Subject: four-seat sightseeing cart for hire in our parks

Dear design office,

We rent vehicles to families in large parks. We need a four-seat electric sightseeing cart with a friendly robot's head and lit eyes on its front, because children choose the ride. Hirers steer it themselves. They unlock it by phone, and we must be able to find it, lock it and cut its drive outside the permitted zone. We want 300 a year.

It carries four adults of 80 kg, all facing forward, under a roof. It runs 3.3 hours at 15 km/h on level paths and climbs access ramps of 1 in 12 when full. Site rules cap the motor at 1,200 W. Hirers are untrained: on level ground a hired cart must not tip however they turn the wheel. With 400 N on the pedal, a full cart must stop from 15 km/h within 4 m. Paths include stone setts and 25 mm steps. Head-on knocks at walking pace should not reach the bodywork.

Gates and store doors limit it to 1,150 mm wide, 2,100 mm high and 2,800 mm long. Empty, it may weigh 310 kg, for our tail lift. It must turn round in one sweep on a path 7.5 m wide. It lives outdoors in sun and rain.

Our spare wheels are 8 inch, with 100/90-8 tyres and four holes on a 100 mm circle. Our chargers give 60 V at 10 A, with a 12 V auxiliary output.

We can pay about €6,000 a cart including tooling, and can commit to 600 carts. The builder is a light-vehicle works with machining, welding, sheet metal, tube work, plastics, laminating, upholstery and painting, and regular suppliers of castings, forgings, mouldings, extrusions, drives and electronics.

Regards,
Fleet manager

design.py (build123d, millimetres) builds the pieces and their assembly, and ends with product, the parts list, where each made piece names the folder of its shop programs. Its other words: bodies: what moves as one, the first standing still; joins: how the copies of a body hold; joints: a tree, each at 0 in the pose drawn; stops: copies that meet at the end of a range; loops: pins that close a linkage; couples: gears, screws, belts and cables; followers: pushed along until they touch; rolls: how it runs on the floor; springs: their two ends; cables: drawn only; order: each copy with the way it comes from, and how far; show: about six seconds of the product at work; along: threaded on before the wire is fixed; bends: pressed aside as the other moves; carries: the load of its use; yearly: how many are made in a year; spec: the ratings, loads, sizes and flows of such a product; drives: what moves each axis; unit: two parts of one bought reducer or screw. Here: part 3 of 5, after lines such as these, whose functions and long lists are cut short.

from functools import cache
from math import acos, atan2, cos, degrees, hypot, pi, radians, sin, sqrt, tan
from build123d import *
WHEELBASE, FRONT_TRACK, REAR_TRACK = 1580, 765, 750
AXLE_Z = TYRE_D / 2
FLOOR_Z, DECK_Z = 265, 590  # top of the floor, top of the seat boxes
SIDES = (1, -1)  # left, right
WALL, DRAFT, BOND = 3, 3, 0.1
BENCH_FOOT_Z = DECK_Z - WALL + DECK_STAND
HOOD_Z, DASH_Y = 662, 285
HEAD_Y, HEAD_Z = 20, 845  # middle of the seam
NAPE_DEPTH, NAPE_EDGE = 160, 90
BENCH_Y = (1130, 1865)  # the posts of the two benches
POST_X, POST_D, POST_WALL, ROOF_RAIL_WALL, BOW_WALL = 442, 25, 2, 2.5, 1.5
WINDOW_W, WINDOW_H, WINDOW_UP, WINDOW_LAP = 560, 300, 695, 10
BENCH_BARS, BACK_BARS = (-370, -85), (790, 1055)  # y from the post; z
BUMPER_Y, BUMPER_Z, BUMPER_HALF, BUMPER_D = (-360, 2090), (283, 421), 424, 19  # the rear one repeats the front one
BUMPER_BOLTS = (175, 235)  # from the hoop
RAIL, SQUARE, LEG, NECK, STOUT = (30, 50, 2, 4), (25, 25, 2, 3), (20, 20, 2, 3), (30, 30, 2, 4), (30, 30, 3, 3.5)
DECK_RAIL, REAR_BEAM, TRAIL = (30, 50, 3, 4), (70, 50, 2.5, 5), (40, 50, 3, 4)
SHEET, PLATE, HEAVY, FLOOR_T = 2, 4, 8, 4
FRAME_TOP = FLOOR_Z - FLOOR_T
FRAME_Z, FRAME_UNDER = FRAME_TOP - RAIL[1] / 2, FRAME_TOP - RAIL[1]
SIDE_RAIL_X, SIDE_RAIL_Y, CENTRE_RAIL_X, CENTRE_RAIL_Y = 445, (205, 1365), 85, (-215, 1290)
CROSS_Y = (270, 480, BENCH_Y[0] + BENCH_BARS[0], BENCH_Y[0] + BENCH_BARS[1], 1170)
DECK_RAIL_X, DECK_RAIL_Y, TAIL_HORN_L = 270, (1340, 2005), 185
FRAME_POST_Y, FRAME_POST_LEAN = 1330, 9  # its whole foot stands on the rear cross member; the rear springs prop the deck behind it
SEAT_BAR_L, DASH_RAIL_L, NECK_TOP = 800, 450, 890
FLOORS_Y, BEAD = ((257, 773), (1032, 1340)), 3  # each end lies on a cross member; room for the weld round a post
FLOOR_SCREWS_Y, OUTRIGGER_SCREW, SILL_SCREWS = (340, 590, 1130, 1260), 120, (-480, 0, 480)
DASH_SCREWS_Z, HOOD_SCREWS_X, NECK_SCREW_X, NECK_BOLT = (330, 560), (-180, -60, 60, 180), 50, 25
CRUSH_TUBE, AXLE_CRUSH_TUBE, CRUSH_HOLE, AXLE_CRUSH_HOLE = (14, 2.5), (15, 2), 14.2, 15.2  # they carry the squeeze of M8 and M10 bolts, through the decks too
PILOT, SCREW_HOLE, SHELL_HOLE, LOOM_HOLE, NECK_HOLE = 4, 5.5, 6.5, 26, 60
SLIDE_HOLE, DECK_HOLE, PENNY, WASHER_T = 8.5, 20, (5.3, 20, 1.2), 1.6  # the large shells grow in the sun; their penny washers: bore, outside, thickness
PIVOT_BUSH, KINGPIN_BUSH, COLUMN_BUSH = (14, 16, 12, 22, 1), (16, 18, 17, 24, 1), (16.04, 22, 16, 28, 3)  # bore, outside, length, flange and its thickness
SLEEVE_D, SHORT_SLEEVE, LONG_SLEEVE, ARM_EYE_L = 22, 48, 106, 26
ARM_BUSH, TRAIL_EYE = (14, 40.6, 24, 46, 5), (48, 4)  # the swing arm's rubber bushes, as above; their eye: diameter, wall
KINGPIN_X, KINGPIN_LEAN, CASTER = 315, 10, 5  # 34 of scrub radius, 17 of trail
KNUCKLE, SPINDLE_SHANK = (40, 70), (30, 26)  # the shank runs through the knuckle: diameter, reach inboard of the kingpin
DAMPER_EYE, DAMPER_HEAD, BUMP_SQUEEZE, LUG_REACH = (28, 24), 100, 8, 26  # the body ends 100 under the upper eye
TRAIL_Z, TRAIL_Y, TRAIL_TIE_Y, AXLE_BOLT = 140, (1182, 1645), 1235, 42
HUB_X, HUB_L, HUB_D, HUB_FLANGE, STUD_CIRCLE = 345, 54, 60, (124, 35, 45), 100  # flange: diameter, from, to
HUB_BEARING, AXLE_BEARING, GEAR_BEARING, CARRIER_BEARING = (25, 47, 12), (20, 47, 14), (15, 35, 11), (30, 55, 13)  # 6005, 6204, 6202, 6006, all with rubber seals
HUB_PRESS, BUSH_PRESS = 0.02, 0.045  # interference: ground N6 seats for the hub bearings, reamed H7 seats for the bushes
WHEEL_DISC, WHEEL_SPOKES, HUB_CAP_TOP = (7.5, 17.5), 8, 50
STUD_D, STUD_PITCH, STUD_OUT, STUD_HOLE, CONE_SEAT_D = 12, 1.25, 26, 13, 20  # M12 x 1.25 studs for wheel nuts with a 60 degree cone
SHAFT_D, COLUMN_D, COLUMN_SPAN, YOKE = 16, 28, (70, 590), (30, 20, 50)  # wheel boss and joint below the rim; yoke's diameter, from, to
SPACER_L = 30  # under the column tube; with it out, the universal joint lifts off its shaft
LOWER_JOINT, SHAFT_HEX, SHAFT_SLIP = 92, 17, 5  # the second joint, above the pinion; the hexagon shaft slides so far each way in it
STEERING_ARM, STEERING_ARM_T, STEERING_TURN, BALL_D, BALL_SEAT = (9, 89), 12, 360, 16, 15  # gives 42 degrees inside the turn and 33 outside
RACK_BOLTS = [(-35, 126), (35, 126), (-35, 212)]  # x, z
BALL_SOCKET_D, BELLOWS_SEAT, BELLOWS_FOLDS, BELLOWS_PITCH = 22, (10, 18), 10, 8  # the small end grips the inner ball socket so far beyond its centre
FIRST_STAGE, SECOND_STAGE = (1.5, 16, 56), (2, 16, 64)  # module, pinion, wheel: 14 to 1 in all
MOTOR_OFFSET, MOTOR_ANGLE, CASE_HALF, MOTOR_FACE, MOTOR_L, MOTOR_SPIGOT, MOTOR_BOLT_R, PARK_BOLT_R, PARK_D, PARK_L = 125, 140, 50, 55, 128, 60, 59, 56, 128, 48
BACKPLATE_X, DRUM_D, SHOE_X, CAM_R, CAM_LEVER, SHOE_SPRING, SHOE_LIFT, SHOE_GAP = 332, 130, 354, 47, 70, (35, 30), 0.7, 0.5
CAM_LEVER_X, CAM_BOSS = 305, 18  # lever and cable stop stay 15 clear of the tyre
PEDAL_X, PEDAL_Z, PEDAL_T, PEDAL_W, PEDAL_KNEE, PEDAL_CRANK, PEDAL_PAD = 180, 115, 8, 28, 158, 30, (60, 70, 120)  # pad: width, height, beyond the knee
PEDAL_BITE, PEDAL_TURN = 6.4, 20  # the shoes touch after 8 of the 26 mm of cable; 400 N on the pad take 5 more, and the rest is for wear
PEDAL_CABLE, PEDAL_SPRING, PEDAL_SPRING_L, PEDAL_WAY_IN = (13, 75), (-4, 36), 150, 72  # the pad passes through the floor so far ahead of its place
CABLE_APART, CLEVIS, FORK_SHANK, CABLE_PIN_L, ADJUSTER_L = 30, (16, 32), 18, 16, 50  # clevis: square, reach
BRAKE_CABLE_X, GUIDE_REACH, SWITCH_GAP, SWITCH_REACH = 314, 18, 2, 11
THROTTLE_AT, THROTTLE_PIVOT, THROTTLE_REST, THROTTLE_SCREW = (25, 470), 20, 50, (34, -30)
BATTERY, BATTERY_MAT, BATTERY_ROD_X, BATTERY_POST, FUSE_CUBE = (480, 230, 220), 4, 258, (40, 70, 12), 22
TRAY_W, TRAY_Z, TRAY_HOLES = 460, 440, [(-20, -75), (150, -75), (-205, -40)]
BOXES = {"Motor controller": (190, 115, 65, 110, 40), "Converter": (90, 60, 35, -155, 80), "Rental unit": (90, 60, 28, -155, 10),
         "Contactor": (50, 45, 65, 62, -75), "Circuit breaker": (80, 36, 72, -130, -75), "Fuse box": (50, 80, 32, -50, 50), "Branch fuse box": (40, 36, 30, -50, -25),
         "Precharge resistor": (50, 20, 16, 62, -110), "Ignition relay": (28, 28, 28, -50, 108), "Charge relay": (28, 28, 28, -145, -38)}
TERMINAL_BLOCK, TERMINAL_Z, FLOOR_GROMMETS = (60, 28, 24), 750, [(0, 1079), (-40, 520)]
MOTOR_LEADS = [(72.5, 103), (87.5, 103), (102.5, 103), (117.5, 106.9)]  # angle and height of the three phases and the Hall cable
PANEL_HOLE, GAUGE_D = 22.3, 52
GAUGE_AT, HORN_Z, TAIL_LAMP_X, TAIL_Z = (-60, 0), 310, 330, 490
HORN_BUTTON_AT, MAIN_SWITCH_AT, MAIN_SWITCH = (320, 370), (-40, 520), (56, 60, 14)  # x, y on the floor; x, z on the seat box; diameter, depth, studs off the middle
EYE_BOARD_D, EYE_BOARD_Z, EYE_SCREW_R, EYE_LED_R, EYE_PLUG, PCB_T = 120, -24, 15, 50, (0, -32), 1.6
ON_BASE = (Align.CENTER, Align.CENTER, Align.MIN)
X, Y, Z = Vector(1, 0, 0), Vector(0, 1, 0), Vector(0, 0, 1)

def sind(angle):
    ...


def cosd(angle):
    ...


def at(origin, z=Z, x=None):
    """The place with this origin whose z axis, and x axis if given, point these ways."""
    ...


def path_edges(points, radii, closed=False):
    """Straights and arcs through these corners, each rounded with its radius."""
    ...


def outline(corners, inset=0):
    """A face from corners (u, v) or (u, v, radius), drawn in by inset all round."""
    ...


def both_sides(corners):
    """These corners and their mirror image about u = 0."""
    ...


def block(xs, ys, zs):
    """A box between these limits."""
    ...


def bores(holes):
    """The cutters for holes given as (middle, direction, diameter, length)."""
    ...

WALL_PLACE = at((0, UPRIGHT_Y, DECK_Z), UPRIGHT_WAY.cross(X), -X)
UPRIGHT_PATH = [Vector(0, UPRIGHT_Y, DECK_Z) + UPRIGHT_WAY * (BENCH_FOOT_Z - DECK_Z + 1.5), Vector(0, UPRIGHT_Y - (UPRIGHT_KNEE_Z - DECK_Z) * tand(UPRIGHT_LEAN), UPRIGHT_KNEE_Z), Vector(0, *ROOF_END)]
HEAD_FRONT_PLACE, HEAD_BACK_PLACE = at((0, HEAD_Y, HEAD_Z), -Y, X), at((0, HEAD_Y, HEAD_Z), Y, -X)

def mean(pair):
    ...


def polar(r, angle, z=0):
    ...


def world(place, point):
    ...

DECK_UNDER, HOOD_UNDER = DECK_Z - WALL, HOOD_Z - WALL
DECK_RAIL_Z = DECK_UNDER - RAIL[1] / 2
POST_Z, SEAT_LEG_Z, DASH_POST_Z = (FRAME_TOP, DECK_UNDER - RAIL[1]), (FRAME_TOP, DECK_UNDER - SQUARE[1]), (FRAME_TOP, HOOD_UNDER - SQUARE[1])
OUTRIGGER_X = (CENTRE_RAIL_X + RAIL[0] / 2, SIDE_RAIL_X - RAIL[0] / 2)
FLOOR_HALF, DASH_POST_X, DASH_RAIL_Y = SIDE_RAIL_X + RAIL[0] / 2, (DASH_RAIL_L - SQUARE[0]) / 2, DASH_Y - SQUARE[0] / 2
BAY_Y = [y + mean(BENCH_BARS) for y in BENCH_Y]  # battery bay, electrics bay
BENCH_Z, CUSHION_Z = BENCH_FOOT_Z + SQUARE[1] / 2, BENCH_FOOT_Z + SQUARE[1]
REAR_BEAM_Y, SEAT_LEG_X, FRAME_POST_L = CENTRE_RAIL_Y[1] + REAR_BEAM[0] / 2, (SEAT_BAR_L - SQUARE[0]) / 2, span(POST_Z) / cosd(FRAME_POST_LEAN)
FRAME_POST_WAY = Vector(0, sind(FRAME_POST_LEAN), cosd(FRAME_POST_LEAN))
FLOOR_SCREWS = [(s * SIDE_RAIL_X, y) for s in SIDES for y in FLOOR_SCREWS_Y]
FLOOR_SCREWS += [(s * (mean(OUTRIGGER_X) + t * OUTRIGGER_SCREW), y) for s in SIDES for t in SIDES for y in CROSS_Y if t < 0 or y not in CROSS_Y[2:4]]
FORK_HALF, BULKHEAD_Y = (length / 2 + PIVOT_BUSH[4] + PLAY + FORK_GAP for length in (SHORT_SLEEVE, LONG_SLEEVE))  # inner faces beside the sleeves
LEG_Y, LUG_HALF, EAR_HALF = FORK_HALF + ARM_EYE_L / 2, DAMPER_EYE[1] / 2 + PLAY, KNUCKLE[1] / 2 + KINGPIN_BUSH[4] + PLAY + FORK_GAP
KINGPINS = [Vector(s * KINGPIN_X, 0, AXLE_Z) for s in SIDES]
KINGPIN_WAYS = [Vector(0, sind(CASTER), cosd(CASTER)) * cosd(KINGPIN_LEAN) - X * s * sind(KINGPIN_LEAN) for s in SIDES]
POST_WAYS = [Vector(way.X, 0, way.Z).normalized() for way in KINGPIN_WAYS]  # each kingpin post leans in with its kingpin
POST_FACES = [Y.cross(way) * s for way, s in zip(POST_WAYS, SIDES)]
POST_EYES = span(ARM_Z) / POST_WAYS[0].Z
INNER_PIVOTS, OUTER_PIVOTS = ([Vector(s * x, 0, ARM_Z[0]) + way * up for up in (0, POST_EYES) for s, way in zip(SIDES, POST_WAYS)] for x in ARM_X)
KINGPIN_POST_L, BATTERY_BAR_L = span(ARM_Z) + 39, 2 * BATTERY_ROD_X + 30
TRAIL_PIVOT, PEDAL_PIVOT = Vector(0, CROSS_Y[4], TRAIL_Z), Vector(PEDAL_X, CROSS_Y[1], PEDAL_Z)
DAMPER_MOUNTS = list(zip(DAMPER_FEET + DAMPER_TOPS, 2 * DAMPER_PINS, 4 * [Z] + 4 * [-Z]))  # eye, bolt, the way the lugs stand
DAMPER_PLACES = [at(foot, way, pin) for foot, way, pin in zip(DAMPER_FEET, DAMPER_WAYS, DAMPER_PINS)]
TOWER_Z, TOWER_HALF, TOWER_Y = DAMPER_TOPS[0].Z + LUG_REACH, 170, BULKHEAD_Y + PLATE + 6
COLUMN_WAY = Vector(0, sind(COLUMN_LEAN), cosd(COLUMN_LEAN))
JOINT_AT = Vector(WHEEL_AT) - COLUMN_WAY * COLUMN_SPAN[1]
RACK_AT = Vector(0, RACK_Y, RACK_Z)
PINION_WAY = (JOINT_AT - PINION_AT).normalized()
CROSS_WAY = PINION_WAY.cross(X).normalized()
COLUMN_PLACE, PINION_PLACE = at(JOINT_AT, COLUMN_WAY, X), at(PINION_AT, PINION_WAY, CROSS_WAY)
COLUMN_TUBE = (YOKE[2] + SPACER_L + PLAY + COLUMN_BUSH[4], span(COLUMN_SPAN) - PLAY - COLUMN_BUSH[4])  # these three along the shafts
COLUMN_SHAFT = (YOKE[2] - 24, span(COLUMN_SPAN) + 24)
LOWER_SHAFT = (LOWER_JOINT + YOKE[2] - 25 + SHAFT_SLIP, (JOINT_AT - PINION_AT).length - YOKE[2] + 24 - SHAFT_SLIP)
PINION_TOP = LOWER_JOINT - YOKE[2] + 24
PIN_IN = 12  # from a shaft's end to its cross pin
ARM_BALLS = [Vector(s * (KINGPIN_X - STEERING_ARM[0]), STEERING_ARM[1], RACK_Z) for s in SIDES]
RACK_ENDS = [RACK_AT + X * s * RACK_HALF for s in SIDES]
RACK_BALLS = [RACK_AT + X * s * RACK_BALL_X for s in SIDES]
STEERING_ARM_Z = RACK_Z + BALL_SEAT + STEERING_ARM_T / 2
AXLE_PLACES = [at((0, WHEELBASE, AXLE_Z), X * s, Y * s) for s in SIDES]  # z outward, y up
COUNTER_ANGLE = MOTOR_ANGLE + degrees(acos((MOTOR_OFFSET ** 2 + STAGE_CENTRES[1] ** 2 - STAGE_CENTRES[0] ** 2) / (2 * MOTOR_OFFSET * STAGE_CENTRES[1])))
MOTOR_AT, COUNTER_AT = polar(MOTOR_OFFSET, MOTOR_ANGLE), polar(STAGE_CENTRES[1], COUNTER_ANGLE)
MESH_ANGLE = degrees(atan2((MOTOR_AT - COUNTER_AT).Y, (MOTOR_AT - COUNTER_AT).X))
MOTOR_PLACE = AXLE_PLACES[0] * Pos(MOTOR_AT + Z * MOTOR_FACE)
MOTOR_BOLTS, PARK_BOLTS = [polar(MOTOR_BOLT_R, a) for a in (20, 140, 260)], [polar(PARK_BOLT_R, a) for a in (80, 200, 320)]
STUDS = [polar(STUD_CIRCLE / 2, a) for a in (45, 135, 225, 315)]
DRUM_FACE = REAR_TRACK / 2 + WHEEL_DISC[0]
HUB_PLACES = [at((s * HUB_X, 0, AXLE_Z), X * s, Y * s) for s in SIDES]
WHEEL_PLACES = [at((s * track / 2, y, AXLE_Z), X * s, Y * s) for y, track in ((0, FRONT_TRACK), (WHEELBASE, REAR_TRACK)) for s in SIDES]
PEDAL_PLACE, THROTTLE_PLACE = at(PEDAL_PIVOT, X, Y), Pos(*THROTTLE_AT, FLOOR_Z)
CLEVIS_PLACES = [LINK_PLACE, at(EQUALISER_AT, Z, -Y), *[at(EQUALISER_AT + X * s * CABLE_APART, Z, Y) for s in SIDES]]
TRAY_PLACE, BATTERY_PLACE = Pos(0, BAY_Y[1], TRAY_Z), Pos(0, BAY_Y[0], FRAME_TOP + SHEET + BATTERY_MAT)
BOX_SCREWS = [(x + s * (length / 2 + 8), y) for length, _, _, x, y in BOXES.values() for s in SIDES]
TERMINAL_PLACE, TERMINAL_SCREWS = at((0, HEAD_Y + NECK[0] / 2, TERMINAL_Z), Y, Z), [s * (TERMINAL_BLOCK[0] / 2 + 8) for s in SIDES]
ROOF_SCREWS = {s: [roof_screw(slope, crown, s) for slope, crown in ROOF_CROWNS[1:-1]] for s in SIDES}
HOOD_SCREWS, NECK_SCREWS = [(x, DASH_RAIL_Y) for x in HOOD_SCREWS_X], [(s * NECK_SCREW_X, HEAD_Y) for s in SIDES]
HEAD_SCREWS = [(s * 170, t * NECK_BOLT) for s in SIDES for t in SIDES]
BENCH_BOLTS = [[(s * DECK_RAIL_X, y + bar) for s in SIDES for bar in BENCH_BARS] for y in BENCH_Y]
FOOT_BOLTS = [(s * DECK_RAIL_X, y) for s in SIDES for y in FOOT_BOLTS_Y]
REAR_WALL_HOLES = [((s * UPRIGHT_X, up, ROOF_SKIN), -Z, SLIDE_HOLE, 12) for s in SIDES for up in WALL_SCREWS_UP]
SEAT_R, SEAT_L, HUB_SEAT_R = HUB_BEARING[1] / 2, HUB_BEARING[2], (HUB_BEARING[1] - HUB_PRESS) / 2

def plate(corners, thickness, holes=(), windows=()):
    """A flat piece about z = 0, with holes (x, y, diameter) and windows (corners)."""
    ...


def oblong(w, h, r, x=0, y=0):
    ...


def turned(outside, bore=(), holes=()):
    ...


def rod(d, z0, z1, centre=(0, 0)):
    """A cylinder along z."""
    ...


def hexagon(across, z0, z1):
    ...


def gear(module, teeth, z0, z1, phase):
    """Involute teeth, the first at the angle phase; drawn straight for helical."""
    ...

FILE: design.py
def case_half(side):
    def walls(grow):
        with BuildSketch() as lobes:
            for centre, r in ((Vector(), 71), (COUNTER_AT, 49), (MOTOR_AT, 30)):
                with Locations(centre):
                    Circle(r + grow)
        return lobes.face()

    with BuildPart() as case:
        extrude(walls(5), amount=CASE_HALF - 8)
        extrude(walls(12), amount=6)
        add([rod(72, 0, CASE_HALF + 16), rod(46, 0, CASE_HALF, COUNTER_AT), rod(46, 0, CASE_HALF, MOTOR_AT)])
        for angle in (-120, -60, 0, 60):
            extrude(Rot(0, 0, angle) * (Plane.XZ * outline([(30, 40), (74, 40), (30, CASE_HALF + 15)])), amount=2, both=True)
        if side > 0:
            add(rod(136, CASE_HALF - 10, MOTOR_FACE, MOTOR_AT))
            add([rod(24, 0, MOTOR_FACE, MOTOR_AT), rod(MOTOR_SPIGOT, MOTOR_FACE - 3, MOTOR_FACE, MOTOR_AT), *[rod(6, MOTOR_FACE - 14, MOTOR_FACE, MOTOR_AT + p) for p in MOTOR_BOLTS]], mode=Mode.SUBTRACT)
        extrude(walls(0), amount=36, mode=Mode.SUBTRACT)
        add([rod(CARRIER_BEARING[1], 0, 36 + CARRIER_BEARING[2]), rod(50, 0, 70), *[rod(GEAR_BEARING[1], 0, 36 + GEAR_BEARING[2], p) for p in (COUNTER_AT, MOTOR_AT)]], mode=Mode.SUBTRACT)
        if side < 0:
            mirror(about=Plane.XY, mode=Mode.REPLACE)
    return case.part


def make_gear_case():
    return case_half(1)


def make_gear_case_cover():
    return case_half(-1)


def make_input_pinion():
    with BuildPart() as shaft:
        add([rod(14.98, -46, 48), rod(19, -35.9, 35.9), hexagon(12, 48, MOTOR_FACE + 18), gear(FIRST_STAGE[0], FIRST_STAGE[1], 15, 33, MESH_ANGLE + 180 + 180 / FIRST_STAGE[1])])
    return shaft.part


def make_countershaft():
    with BuildPart() as shaft:
        add([rod(14.98, -46, 46), rod(20, -35.9, 35.9), gear(FIRST_STAGE[0], FIRST_STAGE[2], 16, 32, MESH_ANGLE), gear(SECOND_STAGE[0], SECOND_STAGE[1], -34, -10, COUNTER_ANGLE + 180 + 180 / SECOND_STAGE[1])])
    return shaft.part


def make_final_gear():
    with BuildPart() as carrier:
        add([rod(68, -33, 33), rod(36, -35.9, 35.9), rod(29.98, -48, 48), gear(SECOND_STAGE[0], SECOND_STAGE[2], -33, -11, COUNTER_ANGLE)])
        add([rod(20.1, -50, 50), block((-23, 23), (-21, 21), (-23, 23)), block((-20, 20), (-40, 40), (-10, 23)), *bores([((0, 0, 0), X, 10, 70)])], mode=Mode.SUBTRACT)
    return carrier.part


def bevel_gear():
    """A differential gear, drawn as its pitch cone."""
    return turned([(10.8, 11), (18.8, 19), (16, 22.9)])


def make_differential_pinions():
    with BuildPart() as pinions:
        add([*bores([((0, 0, 0), X, 10, 66)]), *[at((0, 0, 0), X * s) * bevel_gear() for s in SIDES]])
    return pinions.part


def make_half_shaft():
    with BuildPart() as shaft:
        add([bevel_gear(), rod(19.98, 20, SHOE_X), hexagon(17, SHOE_X, DRUM_FACE + 2), hexagon(24, DRUM_FACE + 2, DRUM_FACE + 15)])  # spline and nut
    return shaft.part


def axle_tube(side):
    seat, pad = BACKPLATE_X + PLATE, TRAIL_Z + TRAIL[1] / 2 - AXLE_Z
    stay = Vector(-side * 55, CAM_R + CAM_LEVER, CAM_LEVER_X)
    with BuildPart() as tube:
        add([rod(50, CASE_HALF, BACKPLATE_X), rod(58, BACKPLATE_X - 24, seat + AXLE_BEARING[2]), rod(DRUM_D + 20, BACKPLATE_X, seat), rod(12, seat, SHOE_X + 14, (0, -CAM_R))])
        add([block((-AXLE_BOLT - 13, AXLE_BOLT + 13), (pad, pad + HEAVY), (DECK_RAIL_X - 18, DECK_RAIL_X + 18)), block((-20, 20), (pad, -10), (DECK_RAIL_X - 18, DECK_RAIL_X + 18))])
        add(Pos(0, 0, stay.Z) * plate([(-side * 22, -8), (-side * 11, 21), (stay.X + side * 6, stay.Y + 6), (stay.X - side * 6, stay.Y + 6), (-side * 52, 30)], PLATE))
        add([Pos(stay) * block((-4, 4), (-6, 6), (-5, 5)), rod(22, BACKPLATE_X - CAM_BOSS, BACKPLATE_X, (0, CAM_R))])
        add([rod(42, 0, seat), rod(AXLE_BEARING[1], seat, SHOE_X), rod(12.1, BACKPLATE_X - CAM_BOSS, SHOE_X, (0, CAM_R))], mode=Mode.SUBTRACT)
        add(bores([(stay, X, 6.5, 20), *[((s * AXLE_BOLT, pad, DECK_RAIL_X), Y, 11, 20) for s in SIDES]]), mode=Mode.SUBTRACT)
    return tube.part


def make_left_axle_tube():
    return axle_tube(1)


def make_right_axle_tube():
    return axle_tube(-1)


def make_axle_seal():
    return turned([(21, 0), (21, 7)], [(19, 0), (19, 5), (12, 5), (12, 1), (10, 1), (10, 7)])


def make_brake_drum():
    r, mouth = DRUM_D / 2, BACKPLATE_X + PLATE + 2
    with BuildPart() as drum:
        add(turned([(r + 6, mouth), (r + 6, DRUM_FACE, 2), (HUB_D / 2, DRUM_FACE), (HUB_D / 2, DRUM_FACE + 9), (24, DRUM_FACE + 9), (24, DRUM_FACE + 2), (0, DRUM_FACE + 2)],
                   [(r, mouth), (r, DRUM_FACE - 8), (18, DRUM_FACE - 8), (18, SHOE_X), (0, SHOE_X)]))
        add([rod(STUD_D, DRUM_FACE, DRUM_FACE + STUD_OUT, p) for p in STUDS])
        add(hexagon(17, SHOE_X, DRUM_FACE + 2), mode=Mode.SUBTRACT)
    return drum.part


def make_brake_shoe():
    r = DRUM_D / 2 - SHOE_GAP
    with BuildPart() as shoe:
        add(turned([(r, -13), (r, 13)], [(r - 6, -13), (r - 6, -2), (37, -2), (37, 2), (r - 6, 2), (r - 6, 13)]))
        add([block((-r, 4), (0, r), (-13, 13)), block((-r, 1), (-r, 0), (-13, 13)), rod(12.1, -13, 13, (0, -CAM_R)), *[rod(4, -2, 2, (SHOE_SPRING[0], s * SHOE_SPRING[1])) for s in SIDES]], mode=Mode.SUBTRACT)
    return shoe.part


def make_brake_cam():
    lever = CAM_LEVER_X - BACKPLATE_X
    with BuildPart() as cam:
        add([rod(12, lever, 8), rod(18, PLATE + 0.1, 8), rod(18, lever, -CAM_BOSS - 0.1), block((-3.98, 3.98), (-8, 8), (8, 35))])
        add(Pos(0, 0, lever) * plate(both_sides([(11, -11, 10), (7, CAM_LEVER + 8, 6)]), 5, [(0, CAM_LEVER, 6)]))
    return cam.part


def tension_spring(centres, d, wire, hole, aside):
    """Drawn as a plain tube along x; its hooks pass along z through two holes that lie so far apart."""
    hook, coil = (centres - hole + wire) / 2, 0.3 * centres
    with BuildPart() as spring:
        add(at((0, 0, aside + (d - wire) / 2), X) * turned([(d / 2 + 0.1, -coil), (d / 2 + 0.1, coil)], [(d / 2 - wire - 0.1, -coil), (d / 2 - wire - 0.1, coil)]))
        for s in SIDES:
            path = Wire(path_edges([(s * (coil - 1), 0, aside), (s * hook, 0, aside), (s * hook, 0, -aside), (s * (hook - 4), 0, -aside)], [0, wire, wire, 0]))
            with BuildSketch(Plane(at(path @ 0, X))):
                Circle(wire / 2)
            sweep(path=path)
    return spring.part


def make_shoe_spring():
    return tension_spring(2 * SHOE_SPRING[0], 8, 1.4, 4, 3.5)


def make_pedal_spring():
    return tension_spring(PEDAL_SPRING_L, 16, 2, 8, PEDAL_T / 2 + 2)


def sealed_bearing(bore, outside, width):
    q, r = bore / 2, outside / 2
    a, b = q + (r - q) / 4, r - (r - q) / 4
    return turned([(a, 0), (a, 0.6), (b, 0.6), (b, 0), (r, 0), (r, width), (b, width), (b, width - 0.6), (a, width - 0.6), (a, width)], [(q, 0), (q, width)])


def make_gear_bearing():
    return sealed_bearing(*GEAR_BEARING)


def make_carrier_bearing():
    return sealed_bearing(*CARRIER_BEARING)


def make_axle_bearing():
    return sealed_bearing(*AXLE_BEARING)


def make_motor_bearing():
    return sealed_bearing(*AXLE_BEARING)


def make_motor_housing():
    with BuildPart() as housing:
        add([rod(MOTOR_SPIGOT - 0.04, -2.5, 0), rod(136, 0, 8), rod(104, 0, MOTOR_L), *[rod(16, MOTOR_L - 16, MOTOR_L, p) for p in PARK_BOLTS]])
        add([Rot(0, 0, 20 + a) * block((50, 61), (-1.5, 1.5), (8, MOTOR_L - 18)) for a in range(0, 360, 15) if a % 120])
        add([rod(96, 17, MOTOR_L - 17), rod(AXLE_BEARING[1], 3, MOTOR_L - 3), rod(22, -3, MOTOR_L)], mode=Mode.SUBTRACT)
        add([*[rod(6.6, 0, 8, p) for p in MOTOR_BOLTS], *[rod(6, MOTOR_L - 14, MOTOR_L, p) for p in PARK_BOLTS]], mode=Mode.SUBTRACT)
        add(bores([(polar(50, a, z), polar(1, a), 7, 10) for a, z in MOTOR_LEADS]), mode=Mode.SUBTRACT)
    return housing.part


def make_motor_stator():
    with BuildPart() as stator:
        with BuildSketch(Plane.XY.offset(24)):
            Circle(48)
            Circle(28, mode=Mode.SUBTRACT)
            with PolarLocations(34, 12):
                Rectangle(16, 3, mode=Mode.SUBTRACT)
        extrude(amount=76)
    return stator.part


def make_motor_rotor():
    with BuildPart() as rotor:
        add([rod(19.98, 0, MOTOR_L), rod(26, 17.1, MOTOR_L - 17.1), rod(55, 24, 100), hexagon(17, MOTOR_L, MOTOR_L + 20)])  # splines as hexagons
        add(hexagon(12.05, 0, 20), mode=Mode.SUBTRACT)
    return rotor.part


def make_hall_encoder():
    with BuildPart() as sensors:
        add(rod(80, MOTOR_L - 17 - PCB_T, MOTOR_L - 17))
        add(rod(48, 0, MOTOR_L), mode=Mode.SUBTRACT)
        add([Rot(0, 0, a) * block((25, 28), (-2, 2), (102, MOTOR_L - 18)) for a in (0, 120, 240)])
    return sensors.part


def make_parking_brake():
    with BuildPart() as brake:
        add([rod(PARK_D, PLATE + 9.2, PARK_L), *[rod(11, PLATE, PLATE + 10, p) for p in PARK_BOLTS]])
        add([rod(38, 0, PARK_L), *[rod(6.4, 0, PARK_L, p) for p in PARK_BOLTS]], mode=Mode.SUBTRACT)
    return brake.part


def make_parking_brake_plate():  # the disc's steel counterface
    return turned([(PARK_D / 2, 0), (PARK_D / 2, PLATE)], [(19, 0), (19, PLATE)], [(p, Z, 6.4, 20) for p in PARK_BOLTS])


def make_parking_brake_cover():  # stretched over the air gap
    return ring(PARK_D - 0.6, PARK_D + 4, PLATE + 14)


def make_parking_brake_disc():  # drawn released
    with BuildPart() as disc:
        add([rod(96, PLATE + 0.1, PLATE + 9.1), rod(34, PLATE + 0.1, 20)])
        add(hexagon(17.05, 0, 20), mode=Mode.SUBTRACT)
    return disc.part


def make_accelerator_base():
    clear = degrees(atan2(7, sqrt(30 ** 2 - 7 ** 2)))
    pins = [Vector(0, -r * cosd(a), THROTTLE_PIVOT + r * sind(a)) for r, a in ((0, 0), (30, THROTTLE_REST + clear), (30, THROTTLE_REST - PEDAL_TURN - clear))]
    with BuildPart() as base:
        add(Pos(0, 0, PLATE / 2) * plate(oblong(86, 70, 6, 0, -15), PLATE, [(s * THROTTLE_SCREW[0], THROTTLE_SCREW[1], SCREW_HOLE) for s in SIDES]))
        add([at((s * 22, 0, 0), X, Y) * plate([(-42, 1), (16, 1), (10, 56, 12), (-34, 56, 12)], PLATE) for s in SIDES])
        add(bores([*[(p, X, 6, 44) for p in pins], (pins[0] - X * 30, X, 28, 14)]))
    return base.part


def make_accelerator_pedal():
    with BuildPart() as pedal:
        add([*bores([((0, 0, 0), X, 20, 39.6)]), block((-18, 18), (-70, 0), (-4, 4)), plate(oblong(58, 105, 10, 0, -108), HEAVY)])
        add([block((-24, 24), (y, y + 6), (4, 6)) for y in range(-150, -60, 15)])
        add(bores([((0, 0, 0), X, 6.1, 44)]), mode=Mode.SUBTRACT)
    return pedal.part


# ======== Bought: electrics
def make_battery():
    with BuildPart() as battery:
        Box(*BATTERY, align=ON_BASE)
        fillet(battery.edges().filter_by(Axis.Z), 10)
        x, y, height = BATTERY_POST
        for d, mode in ((18, Mode.ADD), (8, Mode.SUBTRACT)):
            add([rod(d, BATTERY[2], BATTERY[2] + height, (s * x, y)) for s in SIDES], mode=mode)
        add([block((s * 170, s * 200), (-90, -30), (BATTERY[2] - 15, BATTERY[2])) for s in SIDES], mode=Mode.SUBTRACT)
    return battery.part


def make_terminal_fuse():
    with BuildPart() as fuse:
        Box(FUSE_CUBE, FUSE_CUBE, FUSE_CUBE, align=ON_BASE)
        fillet(fuse.edges().filter_by(Axis.Z), 3)
        add(rod(8, -10, 0))
    return fuse.part


def flanged_box(sizes, fins=0, studs=0):
    length, width, height = sizes[:3]
    with BuildPart() as box:
        Box(length, width, height, align=ON_BASE)
        fillet(box.edges().filter_by(Axis.Z), 4)
        add(Pos(0, 0, SHEET / 2) * plate(oblong(length + 32, 24, 4), SHEET, [(s * (length / 2 + 8), 0, SCREW_HOLE) for s in SIDES]))
        if fins:
            with Locations((0, 0, height)), GridLocations(0, width / (fins + 1), 1, fins):
                Box(length, width / (fins + 1) - 3, 16, mode=Mode.SUBTRACT)
        if studs:
            add([rod(10, height, height + 10, (s * length / 4, 0)) for s in SIDES])
    return box.part


def make_motor_controller():
    return flanged_box(BOXES["Motor controller"], fins=10)


def make_converter():
    return flanged_box(BOXES["Converter"], fins=6)


def make_rental_unit():
    return flanged_box(BOXES["Rental unit"])


def make_contactor():
    return flanged_box(BOXES["Contactor"], studs=2)


def make_circuit_breaker():
    return flanged_box(BOXES["Circuit breaker"], studs=2)


def make_fuse_box():
    return flanged_box(BOXES["Fuse box"])


def make_branch_fuse_box():
    return flanged_box(BOXES["Branch fuse box"])


def make_precharge_resistor():
    return flanged_box(BOXES["Precharge resistor"])


def make_ignition_relay():
    return flanged_box(BOXES["Ignition relay"])


def make_charge_relay():
    return flanged_box(BOXES["Charge relay"])


def make_terminal_block():
    return flanged_box(TERMINAL_BLOCK)


def panel_part(head, depth=40, d=22):
    """A part whose threaded barrel passes through a panel at z = 0."""
    return turned([(d / 2 - 1, -depth), (d / 2 - 1, -14), (d / 2, -14), (d / 2, 0), *head])


def make_stop_button():
    return panel_part([(15, 0), (15, 11), (9, 11), (9, 20), (20, 20), (20, 34, 8), (6, 37)])


def make_key_switch():
    with BuildPart() as switch:
        add([panel_part([(15, 0), (14, 9)]), at((0, 0, 22), X) * plate(oblong(22, 28, 6), 3)])
    return switch.part


def make_direction_switch():
    with BuildPart() as switch:
        add([panel_part([(15, 0), (14, 9)]), at((0, 0, 15), X) * plate(oblong(26, 18, 3), 7)])
    return switch.part


def make_gauge():
    return panel_part([(GAUGE_D / 2 + 4, 0), (GAUGE_D / 2 + 2, 6), (GAUGE_D / 2 - 2, 6), (GAUGE_D / 2 - 2, 4)], d=GAUGE_D)


def make_tail_lamp():
    return panel_part([(42, 0), (42, 16, 10), (12, 21)], 20)


def make_charging_socket():
    return panel_part([(18, 0), (18, 12), (16, 14), (10, 14), (10, 4)], 20)


def make_socket_cap():  # its tether is not drawn
    return turned([(21, 1), (21, 17, 2), (0, 17)], [(17.5, 1), (17.5, 14), (0, 14)])


def make_horn_button():
    return panel_part([(17, 0), (16, 5), (11, 5), (11, 13, 3), (4, 14)], 25)


def make_main_switch():
    d, depth, stud = MAIN_SWITCH
    with BuildPart() as switch:
        add(turned([(d / 2, -depth), (d / 2, -WALL), (11, -WALL), (11, 9), (4, 9), (4, 28)]))
        add([rod(10, -depth - 10, -depth, (s * stud, 0)) for s in SIDES])
    return switch.part

def make_main_switch_knob():
    return turned([(9, 18), (9, 22), (20, 24), (20, 36, 8), (0, 38)], [(4, 18), (4, 30), (0, 30)])


def make_panel_nut():
    return turned([(14.5, 0), (14.5, 6)], [(11, 0), (11, 6)])


def make_gauge_nut():
    return turned([(GAUGE_D / 2 + 5, 0), (GAUGE_D / 2 + 5, 8)], [(GAUGE_D / 2, 0), (GAUGE_D / 2, 8)])


def make_horn():
    return turned([(4, -18), (4, 0), (20, 0), (22, 16), (36, 20), (36, 30), (14, 34)])


def make_brake_switch():
    return turned([(4, 0), (4, 27), (3.2, 27), (3.2, 33)])


def make_loom_bush():
    r = LOOM_HOLE / 2
    return turned([(r - 0.5, -RAIL[0] - 2), (r, -RAIL[0]), (r, 0), (r + 3, 0), (r + 3, 2)], [(r - 1.5, -RAIL[0] - 2), (r - 1.5, 2)])


def make_cable_adjuster():  # the sheath's seat is drawn as a plain bore
    half = ADJUSTER_L / 2
    with BuildPart() as adjuster:
        add([rod(10, -half, half), hexagon(12, half, half + 15)])
        Hole(3.1)
    return adjuster.part


def clevis(shank=0):
    """A fork for a pin along z, with a swaged shank along x, or else a tapped hole."""
    side, reach = CLEVIS
    with BuildPart() as fork:
        add(plate([(-10, -side / 2, 7), (side + 5, -side / 2), (side + 5, side / 2), (-10, side / 2, 7)], side, [(0, 0, 8.05)]))
        add(at((0, 0, 0), X) * rod(14, side + 5, reach))
        Box(2 * side, 2 * side, PEDAL_T + 0.3, mode=Mode.SUBTRACT)
        add(at((0, 0, 0), X) * rod(8, side, reach + shank), mode=Mode.ADD if shank else Mode.SUBTRACT)
    return fork.part


def make_link_clevis():
    return clevis()


def make_link_stud():
    return turned([(4, -30), (4, 0)])


def make_cable_eye():
    return clevis(FORK_SHANK)


def make_cable_pin():
    with BuildPart() as screw:
        add(turned([(2.4, -11), (3, -10.4), (3, -2.6), (2.3, -2.6), (2.3, 0), (4, 0), (4, CABLE_PIN_L), (6.5, CABLE_PIN_L), (6.5, CABLE_PIN_L + 5), (6, CABLE_PIN_L + 5.5)]))
        add(hexagon(4, CABLE_PIN_L + 2.2, CABLE_PIN_L + 5.5), mode=Mode.SUBTRACT)
    return screw.part


def grommet(sheet):
    r = LOOM_HOLE / 2
    return turned([(r + 1, -sheet - 2), (r + 2, -sheet), (r, -sheet), (r, 0), (r + 3, 0), (r + 2, 2)], [(r - 2, -sheet - 2), (r - 2, 2)])


def make_grommet():
    return grommet(SHEET)


def make_floor_grommet():
    return grommet(FLOOR_T)


# ======== Bought: standard parts
def make_round_plug():
    return turned([(POST_D / 2 - POST_WALL, -12), (POST_D / 2 - POST_WALL, 0), (POST_D / 2, 0), (POST_D / 2 - 2, 4)])


def box_plug(section, depth):
    w, h, wall, r = section
    with BuildPart() as plug:
        extrude(outline(oblong(w, h, r)), amount=3)
        extrude(outline(oblong(w, h, r), wall), amount=-depth)
    return plug.part


def make_rail_plug():
    return box_plug(RAIL, 12)


def make_deck_rail_plug():
    return box_plug(DECK_RAIL, 12)


def make_square_plug():
    return box_plug(SQUARE, 12)


def make_neck_plug():
    return box_plug(NECK, 10)


def make_post_plug():
    return box_plug(STOUT, 6)


def make_battery_bar_plug():
    return box_plug(LEG, 10)


def make_arm_plug():
    return box_plug(TRAIL, 10)


def flanged_bush(bore, outside, length, flange, thickness):
    foot, r = thickness - length, (outside + BUSH_PRESS) / 2
    return turned([(r - 0.3, foot), (r, foot + 0.6), (r, 0), (flange / 2, 0), (flange / 2, thickness)], [(bore / 2, foot), (bore / 2, thickness)])


def make_pivot_bush():
    return flanged_bush(*PIVOT_BUSH)


def make_kingpin_bush():
    return flanged_bush(*KINGPIN_BUSH)


def make_column_bush():
    return flanged_bush(*COLUMN_BUSH)


def make_arm_bush():
    bore, outside, length, flange, thickness = ARM_BUSH
    foot, r = thickness - length, outside / 2
    return turned([(r - 1.5, foot), (r, foot + 3), (r, 0), (flange / 2, 0), (flange / 2, 2), (r - 3, thickness)], [(bore / 2, foot), (bore / 2, thickness)])


def ring(bore, outside, width):
    return turned([(outside / 2, 0), (outside / 2, width)], [(bore / 2, 0), (bore / 2, width)])


def make_hub_bearing_inner():
    q = HUB_BEARING[0] / 2
    return turned([(16, 0), (16, SEAT_L)], [(q + 0.6, 0), (q, 0.6), (q, SEAT_L - 0.6), (q + 0.6, SEAT_L)])


def make_hub_bearing_outer():
    return turned([(SEAT_R, 0), (SEAT_R, SEAT_L)], [(20.2, 0), (20.2, 0.3), (16.05, 0.3), (16.05, SEAT_L - 0.3), (20.2, SEAT_L - 0.3), (20.2, SEAT_L)])


def make_penny_washer():
    return ring(*PENNY)


def make_deck_washer():  # squeezed under the bench, it holds the shell down and lets it slide
    return ring(CRUSH_TUBE[0], 30, 4)


def make_backrest_washer():
    return ring(8.4, 16, WASHER_T)


def make_cable_pin_washer():
    return ring(6.4, 12, WASHER_T)


def make_spring_pin():
    return turned([(2.6, -15), (3, -14), (3, 14), (2.6, 15)], [(1.8, -15), (1.8, 15)])


def make_battery_rod():
    return turned([(4, -280), (4, 0)])


def make_tee_nut():
    return turned([(4.9, -9.5), (5, -9), (5, 0), (11, 0), (11, 1.5)], [(4, -9.5), (4, 1.5)])  # without its prongs


HEXAGONS = {5: (8, 3.5, 4.7, 6.2), 6: (10, 4, 5.2, 7), 8: (13, 5.3, 6.8, 9.2), 10: (16, 6.4, 8.4, 11.4), 12: (18, 7.5, 10.8, 14.4), 16: (24, 10, 14.8, 19.6)}  # across flats; height of head, nut, lock nut


def pivot_thread(d, length):
    """The thread's length on an ISO 4014 bolt."""
    return 2 * d + (12 if length > 125 else 6)


def make_bolt(d, length, plain=False):
    """A hexagon bolt; a pivot bolt has a plain shank."""
    with BuildPart() as bolt:
        add([hexagon(HEXAGONS[d][0], 0, HEXAGONS[d][1]), rod(d - 0.02 * plain, -length, 0), rod(d, -length, min(0, pivot_thread(d, length) - length))])
        chamfer(bolt.edges().group_by(Axis.Z)[0], 0.6)
    return bolt.part


def make_lock_nut(d):
    across, _, height, whole = HEXAGONS[d]
    with BuildPart() as nut:
        add([hexagon(across, 0, height), turned([(0.47 * across, height), (0.4 * across, whole)])])
        Hole(d / 2)
    return nut.part


def make_thin_nut(d):
    with BuildPart() as nut:
        add(hexagon(HEXAGONS[d][0], 0, d / 2))
        Hole(d / 2)
    return nut.part


def make_cap_screw(length):
    with BuildPart() as screw:
        add(turned([(2.4, -length), (3, 0.6 - length), (3, 0), (5, 0), (5, 5.4), (4.5, 6)]))
        add(hexagon(5, 2.7, 6), mode=Mode.SUBTRACT)
    return screw.part


def make_canopy_screw():
    with BuildPart() as screw:
        add(turned([(1.9, -30), (2.5, -29.4), (2.5, 0), (4.75, 0), (4.75, 0.4), (4.3, 1.1), (1.9, 2.75)]))
        add(hexagon(3, 0.8, 3), mode=Mode.SUBTRACT)
    return screw.part


def make_tapping_screw(d, length):
    with BuildPart() as screw:
        add(turned([(0.1 * d, -length), (d / 2, 0.8 * d - length), (d / 2, 0), (0.95 * d, 0), (0.95 * d, 0.48 * d), (0.63 * d, 0.83 * d)]))
        with Locations((0, 0, 0.83 * d)), PolarLocations(0, 2, angular_range=180):
            Box(d, 0.2 * d, 0.9 * d, mode=Mode.SUBTRACT)
    return screw.part


# ======== Where the copies stand. Of a pair, the first is on the left.
def bolted(middle, way, grip):
    """The places of a bolt, whose head lies this way, and of its nut."""
    return at(Vector(middle) + way * (grip / 2), way), at(Vector(middle) - way * (grip / 2), -way)


HUNG_PIVOTS = [TRAIL_PIVOT + X * s * DECK_RAIL_X for s in SIDES] + [PEDAL_PIVOT]
KNUCKLE_PLACES = [at(p, way, X * s) for p, way, s in zip(KINGPINS, KINGPIN_WAYS, SIDES)]
SLEEVES = [(p, Y, LONG_SLEEVE) for p in INNER_PIVOTS] + [(p, Y, SHORT_SLEEVE) for p in OUTER_PIVOTS] + [(PEDAL_PIVOT, X, SHORT_SLEEVE)]
WINDOW_BARS = [UPRIGHT_PATH[2] + (UPRIGHT_PATH[1] - UPRIGHT_PATH[2]).normalized() * 30] + [world(WALL_PLACE, (0, WINDOW_UP + s * (WINDOW_H / 2 + 10), 0)) for s in SIDES]
SWITCH_AT = Vector(PEDAL_X + PEDAL_T / 2 + SWITCH_GAP, CROSS_Y[1] - RAIL[0] / 2 - SWITCH_REACH, FRAME_Z + 12)
SWITCH_TAB_AT, CABLE_Z = SWITCH_AT + X * 9, FRAME_UNDER - GUIDE_REACH
CABLE_PIN_PLACES = [place * Pos(0, 0, -CABLE_PIN_L / 2) for place in CLEVIS_PLACES]
ADJUSTER_PLACES = [at((PEDAL_X + s * CABLE_APART, CROSS_Y[2], CABLE_Z), Y) for s in SIDES]
GUIDE_PLACES = [at((s * BRAKE_CABLE_X, y, CABLE_Z), -Y, X) for y in (CROSS_Y[3], CENTRE_RAIL_Y[1] + 10) for s in SIDES] + [at((-15, TOWER_Y + GUIDE_REACH, TOWER_Z + HEAVY / 2), Z, -X)]
TRAY_END_PLACES = [TRAY_PLACE * at((s * (TRAY_W + SHEET) / 2, 0, 0), X, Y) for s in SIDES]
SEAT_BAR_PLACES = [Pos(0, y, DECK_UNDER - SQUARE[1] / 2) for y in CROSS_Y[2:4]]
DASH_RAIL_PLACE = Pos(0, DASH_RAIL_Y, HOOD_UNDER - SQUARE[1] / 2)
BENCH_BAR_PLACES = [place for y in BENCH_Y for place in (*[Pos(0, y + bar, BENCH_Z) for bar in BENCH_BARS], *[at((0, y, z), -Y, X) for z in BACK_BARS])]
BATTERY_TOP = BATTERY_PLACE.position.Z + BATTERY[2]
FRONT_DAMPER_PARTS = ("Damper body", "Damper rod", "Bump rubber", "Coil spring")
REAR_DAMPER_PARTS = tuple(f"Rear {name.lower()}" for name in FRONT_DAMPER_PARTS)
PARKING_BRAKE_PARTS = ("Parking brake", "Parking brake plate", "Parking brake cover", "Parking brake disc")

BOLTS = {  # thread, length, then the places of bolt and nut
    "Inner pivot bolt": (10, 130, [bolted(p, -Y, 2 * (BULKHEAD_Y + PLATE)) for p in INNER_PIVOTS]),
    "Outer pivot bolt": (10, 120, [bolted(p, Y, 2 * (FORK_HALF + ARM_EYE_L)) for p in OUTER_PIVOTS]),
    "Arm pivot bolt": (10, 80, [bolted(p, X * s, 2 * (FORK_HALF + HEAVY)) for p, s in zip(HUNG_PIVOTS, (1, -1, 1))]),
    "Damper bolt": (10, 50, [bolted(p, way, 2 * (LUG_HALF + PLATE)) for p, way, _ in DAMPER_MOUNTS]),
    "Axle bolt": (10, 75, [bolted((s * DECK_RAIL_X, WHEELBASE + t * AXLE_BOLT, TRAIL_Z + HEAVY / 2), -Z, TRAIL[1] + HEAVY) for s in SIDES for t in SIDES]),
    "Kingpin": (12, 110, [bolted(p, way, 2 * (EAR_HALF + HEAVY)) for p, way in zip(KINGPINS, KINGPIN_WAYS)]),
    "Rack bolt": (8, 25, [bolted((x, BULKHEAD_Y + (PLATE + HEAVY) / 2, z), Y, PLATE + HEAVY) for x, z in RACK_BOLTS]),
    "Bumper bolt": (8, 45, [bolted((s * (CENTRE_RAIL_X + PLATE / 2), y + t * back, FRAME_Z), X * s, RAIL[0] + PLATE) for y, t in zip(BUMPER_Y, SIDES) for s in SIDES for back in BUMPER_BOLTS]),
    "Neck bolt": (8, 45, [bolted((0, HEAD_Y + PLATE / 2, HEAD_Z + s * NECK_BOLT), Y, NECK[0] + PLATE) for s in SIDES]),
    "Head bolt": (5, 16, [bolted(world(HEAD_BACK_PLACE, (*p, NAPE_DEPTH + (PENNY[2] - WALL - PLATE) / 2)), Y, PENNY[2] + WALL + PLATE) for p in HEAD_SCREWS]),
    "Accelerator bolt": (5, 16, [bolted(world(THROTTLE_PLACE, (s * THROTTLE_SCREW[0], THROTTLE_SCREW[1], (PLATE - FLOOR_T) / 2)), Z, PLATE + FLOOR_T) for s in SIDES]),
    "Front bench bolt": (8, 70, [bolted((*p, mean((SEAT_LEG_Z[1], CUSHION_Z))), Z, CUSHION_Z - SEAT_LEG_Z[1]) for p in BENCH_BOLTS[0]]),
    "Rear bench bolt": (8, 100, [bolted((*p, mean((POST_Z[1], CUSHION_Z))), Z, CUSHION_Z - POST_Z[1]) for p in BENCH_BOLTS[1]]),
    "Foot bolt": (8, 80, [bolted((*p, mean((POST_Z[1], BENCH_FOOT_Z + PLATE))), Z, BENCH_FOOT_Z + PLATE - POST_Z[1]) for p in FOOT_BOLTS]),
}
NUTS = {f"Lock nut M{d}": {name: [nut for _, nut in places] for name, (thread, _, places) in BOLTS.items() if thread == d} for d in (5, 8, 10, 12)}
NUTS["Lock nut M10"]["Ball stud"] = [Pos(p.X, p.Y, STEERING_ARM_Z + STEERING_ARM_T / 2) for p in ARM_BALLS]
NUTS["Lock nut M8"].update({
    "Horn": [at((0, -BULKHEAD_Y, HORN_Z), Y)],
    "Battery tray": [at((s * BATTERY_ROD_X, BAY_Y[0], FRAME_TOP), -Z) for s in SIDES],
    "Battery bar": [Pos(s * BATTERY_ROD_X, BAY_Y[0], BATTERY_TOP + LEG[1]) for s in SIDES]})
PENNY_WASHERS = {
    "Nose": [Pos(*p, HOOD_Z) for p in HOOD_SCREWS],
    "Dash": [at((s * DASH_POST_X, DASH_Y + WALL, z), Y) for s in SIDES for z in DASH_SCREWS_Z],
    "Rear wall": [WALL_PLACE * Pos(hole[0]) for hole in REAR_WALL_HOLES],
    "Canopy": [at(p + way * BOND, way) for s in SIDES for p, way in ROOF_SCREWS[s]],
}
ON_WASHERS = {use: [washer * Pos(0, 0, PENNY[2]) for washer in washers] for use, washers in PENNY_WASHERS.items()}
SETS = {
    **NUTS,
    "Panel screw": {
        "Floor": [Pos(*p, FLOOR_Z) for p in FLOOR_SCREWS],
        "Sill": [at((s * SIDE_RAIL_X, mean(SIDE_RAIL_Y) + y, FRAME_UNDER - SHEET), -Z) for s in SIDES for y in SILL_SCREWS],
        "Hood plate": [Pos(*p, HOOD_Z) for p in NECK_SCREWS],
        **{use: ON_WASHERS[use] for use in ("Nose", "Dash", "Rear wall")}},
    "Canopy screw": {"Canopy": ON_WASHERS["Canopy"]},
    "Box screw": {"Boxes": [TRAY_PLACE * Pos(*p, SHEET) for p in BOX_SCREWS], "Terminal block": [TERMINAL_PLACE * Pos(z, 0, SHEET) for z in TERMINAL_SCREWS]},
    "Penny washer": {**{f"{use} washers": washers for use, washers in PENNY_WASHERS.items()}, "Head washers": [HEAD_BACK_PLACE * Pos(*p, NAPE_DEPTH) for p in HEAD_SCREWS]},
}

PLACES = {
    "Side rail": [at((s * SIDE_RAIL_X, mean(SIDE_RAIL_Y), FRAME_Z), Z, Y) for s in SIDES],
    "Centre rail": [at((s * CENTRE_RAIL_X, mean(CENTRE_RAIL_Y), FRAME_Z), Z, Y) for s in SIDES],
    "Outrigger": [Pos(s * mean(OUTRIGGER_X), y, FRAME_Z) for y in CROSS_Y for s in SIDES],
    "Centre tie": [Pos(0, y, FRAME_Z) for y in CROSS_Y],
    "Rear cross member": [Pos(0, REAR_BEAM_Y, FRAME_Z)],
    "Frame post": [at(Vector(s * DECK_RAIL_X, FRAME_POST_Y, FRAME_TOP) + FRAME_POST_WAY * (FRAME_POST_L / 2), FRAME_POST_WAY.cross(X), FRAME_POST_WAY) for s in SIDES],
    "Tail post": [at((s * CENTRE_RAIL_X, DECK_RAIL_Y[1] - RAIL[0] / 2, mean(POST_Z)), X, Z) for s in SIDES],
    "Deck rail": [at((s * DECK_RAIL_X, mean(DECK_RAIL_Y), DECK_RAIL_Z), Z, Y) for s in SIDES],
    "Deck tie": [Pos(0, y, DECK_RAIL_Z) for y in (*[BENCH_Y[1] + bar for bar in BENCH_BARS], DECK_RAIL_Y[1] - RAIL[0] / 2)],
    "Tail horn": [at((s * CENTRE_RAIL_X, DECK_RAIL_Y[1] - TAIL_HORN_L / 2, FRAME_Z), Z, Y) for s in SIDES],
    "Seat leg": [at((s * SEAT_LEG_X, y, mean(SEAT_LEG_Z)), Y, Z) for y in CROSS_Y[2:4] for s in SIDES],
    "Seat bar": SEAT_BAR_PLACES,
    "Seat tie": [at((s * SEAT_LEG_X, BAY_Y[0], DECK_UNDER - SQUARE[1] / 2), Z, Y) for s in SIDES],
    "Dash post": [at((s * DASH_POST_X, DASH_RAIL_Y, mean(DASH_POST_Z)), Y, Z) for s in SIDES],
    "Dash rail": [DASH_RAIL_PLACE],
    "Bulkhead": [at((0, s * (BULKHEAD_Y + PLATE / 2), 0), -Y, X) for s in SIDES],
    "Tower cap": [Pos(0, 0, TOWER_Z + HEAVY / 2)],
    "Neck": [at((0, HEAD_Y, mean((TOWER_Z + HEAVY, NECK_TOP))), Y, Z)],
    "Hood plate": [Pos(0, HEAD_Y, HOOD_UNDER - SHEET / 2)],
    "Damper lug": [at(p + way * s * (LUG_HALF + PLATE / 2), way, stand.cross(way)) for p, way, stand in DAMPER_MOUNTS for s in SIDES],
    "Damper pad": [at(p - stand * (LUG_REACH + PLATE / 2), stand, X if stand.Z > 0 else Y) for p, _, stand in DAMPER_MOUNTS[:4] + DAMPER_MOUNTS[6:]],
    "Pivot lug": [at(p + X * s * (FORK_HALF + HEAVY / 2), X, Y) for p in HUNG_PIVOTS[:2] for s in SIDES],
    "Pedal lug": [PEDAL_PLACE * Pos(0, 0, s * (FORK_HALF + HEAVY / 2)) for s in SIDES],
    "Column cheek": [at(JOINT_AT + COLUMN_WAY * (COLUMN_TUBE[0] + 22) + X * s * (COLUMN_D + PLATE) / 2, X, Y) for s in SIDES],
    "Column tube": [COLUMN_PLACE * Pos(0, 0, COLUMN_TUBE[0])],
    "Battery tray": [at((0, BAY_Y[0], FRAME_TOP + SHEET / 2), Z, Y)],
    "Electrics tray": [at((0, BAY_Y[1], TRAY_Z - SHEET / 2), Z, Y)],
    "Tray end": TRAY_END_PLACES,
    "Cable guide": GUIDE_PLACES,
    "Spring anchor": [PEDAL_PLACE * Pos(PEDAL_SPRING[0] + PEDAL_SPRING_L, PEDAL_SPRING[1])],
    "Cable bracket": [at((PEDAL_X, CROSS_Y[2], CABLE_Z), -Y, X)],
    "Switch tab": [at(SWITCH_TAB_AT, X, Y)],
    "Front floor": [Pos(0, FLOORS_Y[0][0], FLOOR_Z - FLOOR_T / 2)],
    "Rear floor": [Pos(0, FLOORS_Y[1][0], FLOOR_Z - FLOOR_T / 2)],
    "Sill": [at((s * SIDE_RAIL_X, mean(SIDE_RAIL_Y), FRAME_UNDER - SHEET / 2), Z, X * s) for s in SIDES],
    "Rail plug": [at((s * x, y, FRAME_Z), Y * t) for x, y, t in ((SIDE_RAIL_X, SIDE_RAIL_Y[0], -1), (CENTRE_RAIL_X, CENTRE_RAIL_Y[0], -1), (SIDE_RAIL_X, SIDE_RAIL_Y[1], 1),
                                                                   (CENTRE_RAIL_X, DECK_RAIL_Y[1], 1), (CENTRE_RAIL_X, DECK_RAIL_Y[1] - TAIL_HORN_L, -1)) for s in SIDES],
    "Deck rail plug": [at((s * DECK_RAIL_X, y, DECK_RAIL_Z), -Y * t) for y, t in zip(DECK_RAIL_Y, SIDES) for s in SIDES],
    "Square plug": [place * at(X * s * length / 2, X * s) for place, length in zip([*SEAT_BAR_PLACES, DASH_RAIL_PLACE], (SEAT_BAR_L, SEAT_BAR_L, DASH_RAIL_L)) for s in SIDES],
    "Neck plug": [Pos(0, HEAD_Y, NECK_TOP)],

    "Wishbone leg": [Pos((a + b) / 2 + Y * t * LEG_Y) for a, b in zip(INNER_PIVOTS, OUTER_PIVOTS) for t in SIDES],
    "Wishbone eye": [at(p + Y * t * LEG_Y, Y) for p in OUTER_PIVOTS for t in SIDES],
    "Long sleeve": [at(p, way) for p, way, _ in SLEEVES[:4]],
    "Short sleeve": [at(p, way) for p, way, _ in SLEEVES[4:]],
    "Pivot bush": [at(p + way * s * length / 2, way * s) for p, way, length in SLEEVES for s in SIDES],
    "Long pivot tube": [at(p, way) for p, way, _ in SLEEVES[:4]],
    "Short pivot tube": [at(p, Y) for p in OUTER_PIVOTS] + [at(p, X) for p in HUNG_PIVOTS],
    "Kingpin tube": KNUCKLE_PLACES,
    "Kingpin post": [at(p + way * (POST_EYES / 2), Y, way) for p, way in zip(OUTER_PIVOTS, POST_WAYS)],
    "Post plug": [at(p + way * ((POST_EYES + KINGPIN_POST_L) / 2), way) for p, way in zip(OUTER_PIVOTS, POST_WAYS)],  # the foot stays open and drains
    "Kingpin ear": [at(p + way * t * (EAR_HALF + HEAVY / 2), way * s * t, face) for p, way, face, s in zip(KINGPINS, KINGPIN_WAYS, POST_FACES, SIDES) for t in SIDES],
    "Knuckle": KNUCKLE_PLACES,
    "Kingpin bush": [place * at(Z * t * KNUCKLE[1] / 2, Z * t) for place in KNUCKLE_PLACES for t in SIDES],
    "Spindle": [at(p, X * s, way) for p, way, s in zip(KINGPINS, KINGPIN_WAYS, SIDES)],
    "Steering arm": [at((s * KINGPIN_X, 0, STEERING_ARM_Z), Z * s, X * s) for s in SIDES],
    "Hub": HUB_PLACES,
    "Hub bearing inner": [hub * Pos(0, 0, z) for hub in HUB_PLACES for z in (0, HUB_L - SEAT_L)],
    "Hub bearing outer": [hub * Pos(0, 0, z) for hub in HUB_PLACES for z in (0, HUB_L - SEAT_L)],
    "Bearing spacer": [hub * Pos(0, 0, HUB_L / 2) for hub in HUB_PLACES],
    "Spindle washer": [hub * Pos(0, 0, HUB_L) for hub in HUB_PLACES],
    "Spindle nut": [hub * Pos(0, 0, HUB_L + HEAVY) for hub in HUB_PLACES],
    "Wheel stud": [hub * at(p + Z * HUB_FLANGE[1], -Z) for hub in HUB_PLACES for p in STUDS],
    "Rim": WHEEL_PLACES,
    "Tyre": WHEEL_PLACES,
    "Hub cap": WHEEL_PLACES,
    "Wheel nut": [wheel * Pos(p + Z * WHEEL_DISC[1]) for wheel in WHEEL_PLACES for p in STUDS],
    **{name: DAMPER_PLACES[:2] for name in FRONT_DAMPER_PARTS},
    **{name: DAMPER_PLACES[2:] for name in REAR_DAMPER_PARTS},
    "Trailing arm": [at((s * DECK_RAIL_X, mean(TRAIL_Y), TRAIL_Z), Z, Y) for s in SIDES],
    "Trailing arm tie": [Pos(0, TRAIL_TIE_Y, TRAIL_Z)],
    "Trailing arm eye": [at(p, X) for p in HUNG_PIVOTS[:2]],
    "Arm bush": [at(p + X * s * TRAIL[0] / 2, X * s) for p in HUNG_PIVOTS[:2] for s in SIDES],
    "Arm plug": [at((s * DECK_RAIL_X, TRAIL_Y[1], TRAIL_Z), Y) for s in SIDES],

    "Steering wheel": [COLUMN_PLACE * Pos(0, 0, COLUMN_SPAN[1])],
    "Column shaft": [COLUMN_PLACE * Pos(0, 0, COLUMN_SHAFT[0])],
    "Column bush": [COLUMN_PLACE * at((0, 0, z), -Z * s) for z, s in zip(COLUMN_TUBE, SIDES)],
    "Column spacer": [COLUMN_PLACE * Pos(0, 0, YOKE[2] + SPACER_L / 2)],
    "Joint yoke": [COLUMN_PLACE, PINION_PLACE * at(Z * LOWER_JOINT, -Z, Y)],
    "Shaft yoke": [at(JOINT_AT, -PINION_WAY, CROSS_WAY), PINION_PLACE * Pos(0, 0, LOWER_JOINT)],
    "Joint cross": [at(JOINT_AT, X.cross(CROSS_WAY), X), PINION_PLACE * Pos(0, 0, LOWER_JOINT)],
    "Lower shaft": [PINION_PLACE * Pos(0, 0, LOWER_SHAFT[0])],
    "Spring pin": [COLUMN_PLACE * at(Z * (z + s * PIN_IN), X) for z, s in zip(COLUMN_SHAFT, SIDES)] + [PINION_PLACE * at(Z * (z - PIN_IN), Y) for z in (PINION_TOP, LOWER_SHAFT[1])],
    "Rack housing": [Pos(RACK_AT)],
    "Rack": [Pos(RACK_AT)],
    "Steering pinion": [PINION_PLACE],
    "Rack bellows": [at(end, a + (b - a).normalized() * sum(BELLOWS_SEAT) / 2 - end) for end, a, b in zip(RACK_ENDS, RACK_BALLS, ARM_BALLS)],
    "Tie rod": [at(a, b - a, Z) for a, b in zip(RACK_BALLS, ARM_BALLS)],
    "Ball stud": [Pos(p) for p in ARM_BALLS],

    "Gear case": AXLE_PLACES[:1],
    "Gear case cover": AXLE_PLACES[:1],
    "Left axle tube": AXLE_PLACES[:1],
    "Right axle tube": AXLE_PLACES[1:],
    "Input pinion": [AXLE_PLACES[0] * Pos(MOTOR_AT)],
    "Countershaft": [AXLE_PLACES[0] * Pos(COUNTER_AT)],
    "Final gear": AXLE_PLACES[:1],
    "Differential pinions": AXLE_PLACES[:1],
    "Half shaft": AXLE_PLACES,
    "Gear bearing": [AXLE_PLACES[0] * at(p + Z * s * 36, Z * s) for p in (MOTOR_AT, COUNTER_AT) for s in SIDES],
    "Carrier bearing": [axle * Pos(0, 0, 36) for axle in AXLE_PLACES],
    "Axle bearing": [axle * Pos(0, 0, BACKPLATE_X + PLATE) for axle in AXLE_PLACES],
    "Axle seal": [axle * Pos(0, 0, BACKPLATE_X - PLATE) for axle in AXLE_PLACES],
    "Brake drum": AXLE_PLACES,
    "Brake shoe": [axle * at((0, 0, SHOE_X), Z * s, X * s) for axle in AXLE_PLACES for s in SIDES],
    "Shoe spring": [axle * Pos(0, s * SHOE_SPRING[1], SHOE_X) for axle in AXLE_PLACES for s in SIDES],
    "Brake cam": [axle * Pos(0, CAM_R, BACKPLATE_X) for axle in AXLE_PLACES],
    "Motor housing": [MOTOR_PLACE],
    "Motor stator": [MOTOR_PLACE],
    "Motor rotor": [MOTOR_PLACE],
    "Motor bearing": [MOTOR_PLACE * Pos(0, 0, z) for z in (3, MOTOR_L - 3 - AXLE_BEARING[2])],
    "Hall encoder": [MOTOR_PLACE],
    "Motor screw": [MOTOR_PLACE * Pos(p + Z * HEAVY) for p in MOTOR_BOLTS],
    **{name: [MOTOR_PLACE * Pos(0, 0, MOTOR_L)] for name in PARKING_BRAKE_PARTS},
    "Parking brake screw": [MOTOR_PLACE * Pos(p + Z * (MOTOR_L + PARK_L)) for p in PARK_BOLTS],
    "Brake lever": [PEDAL_PLACE],
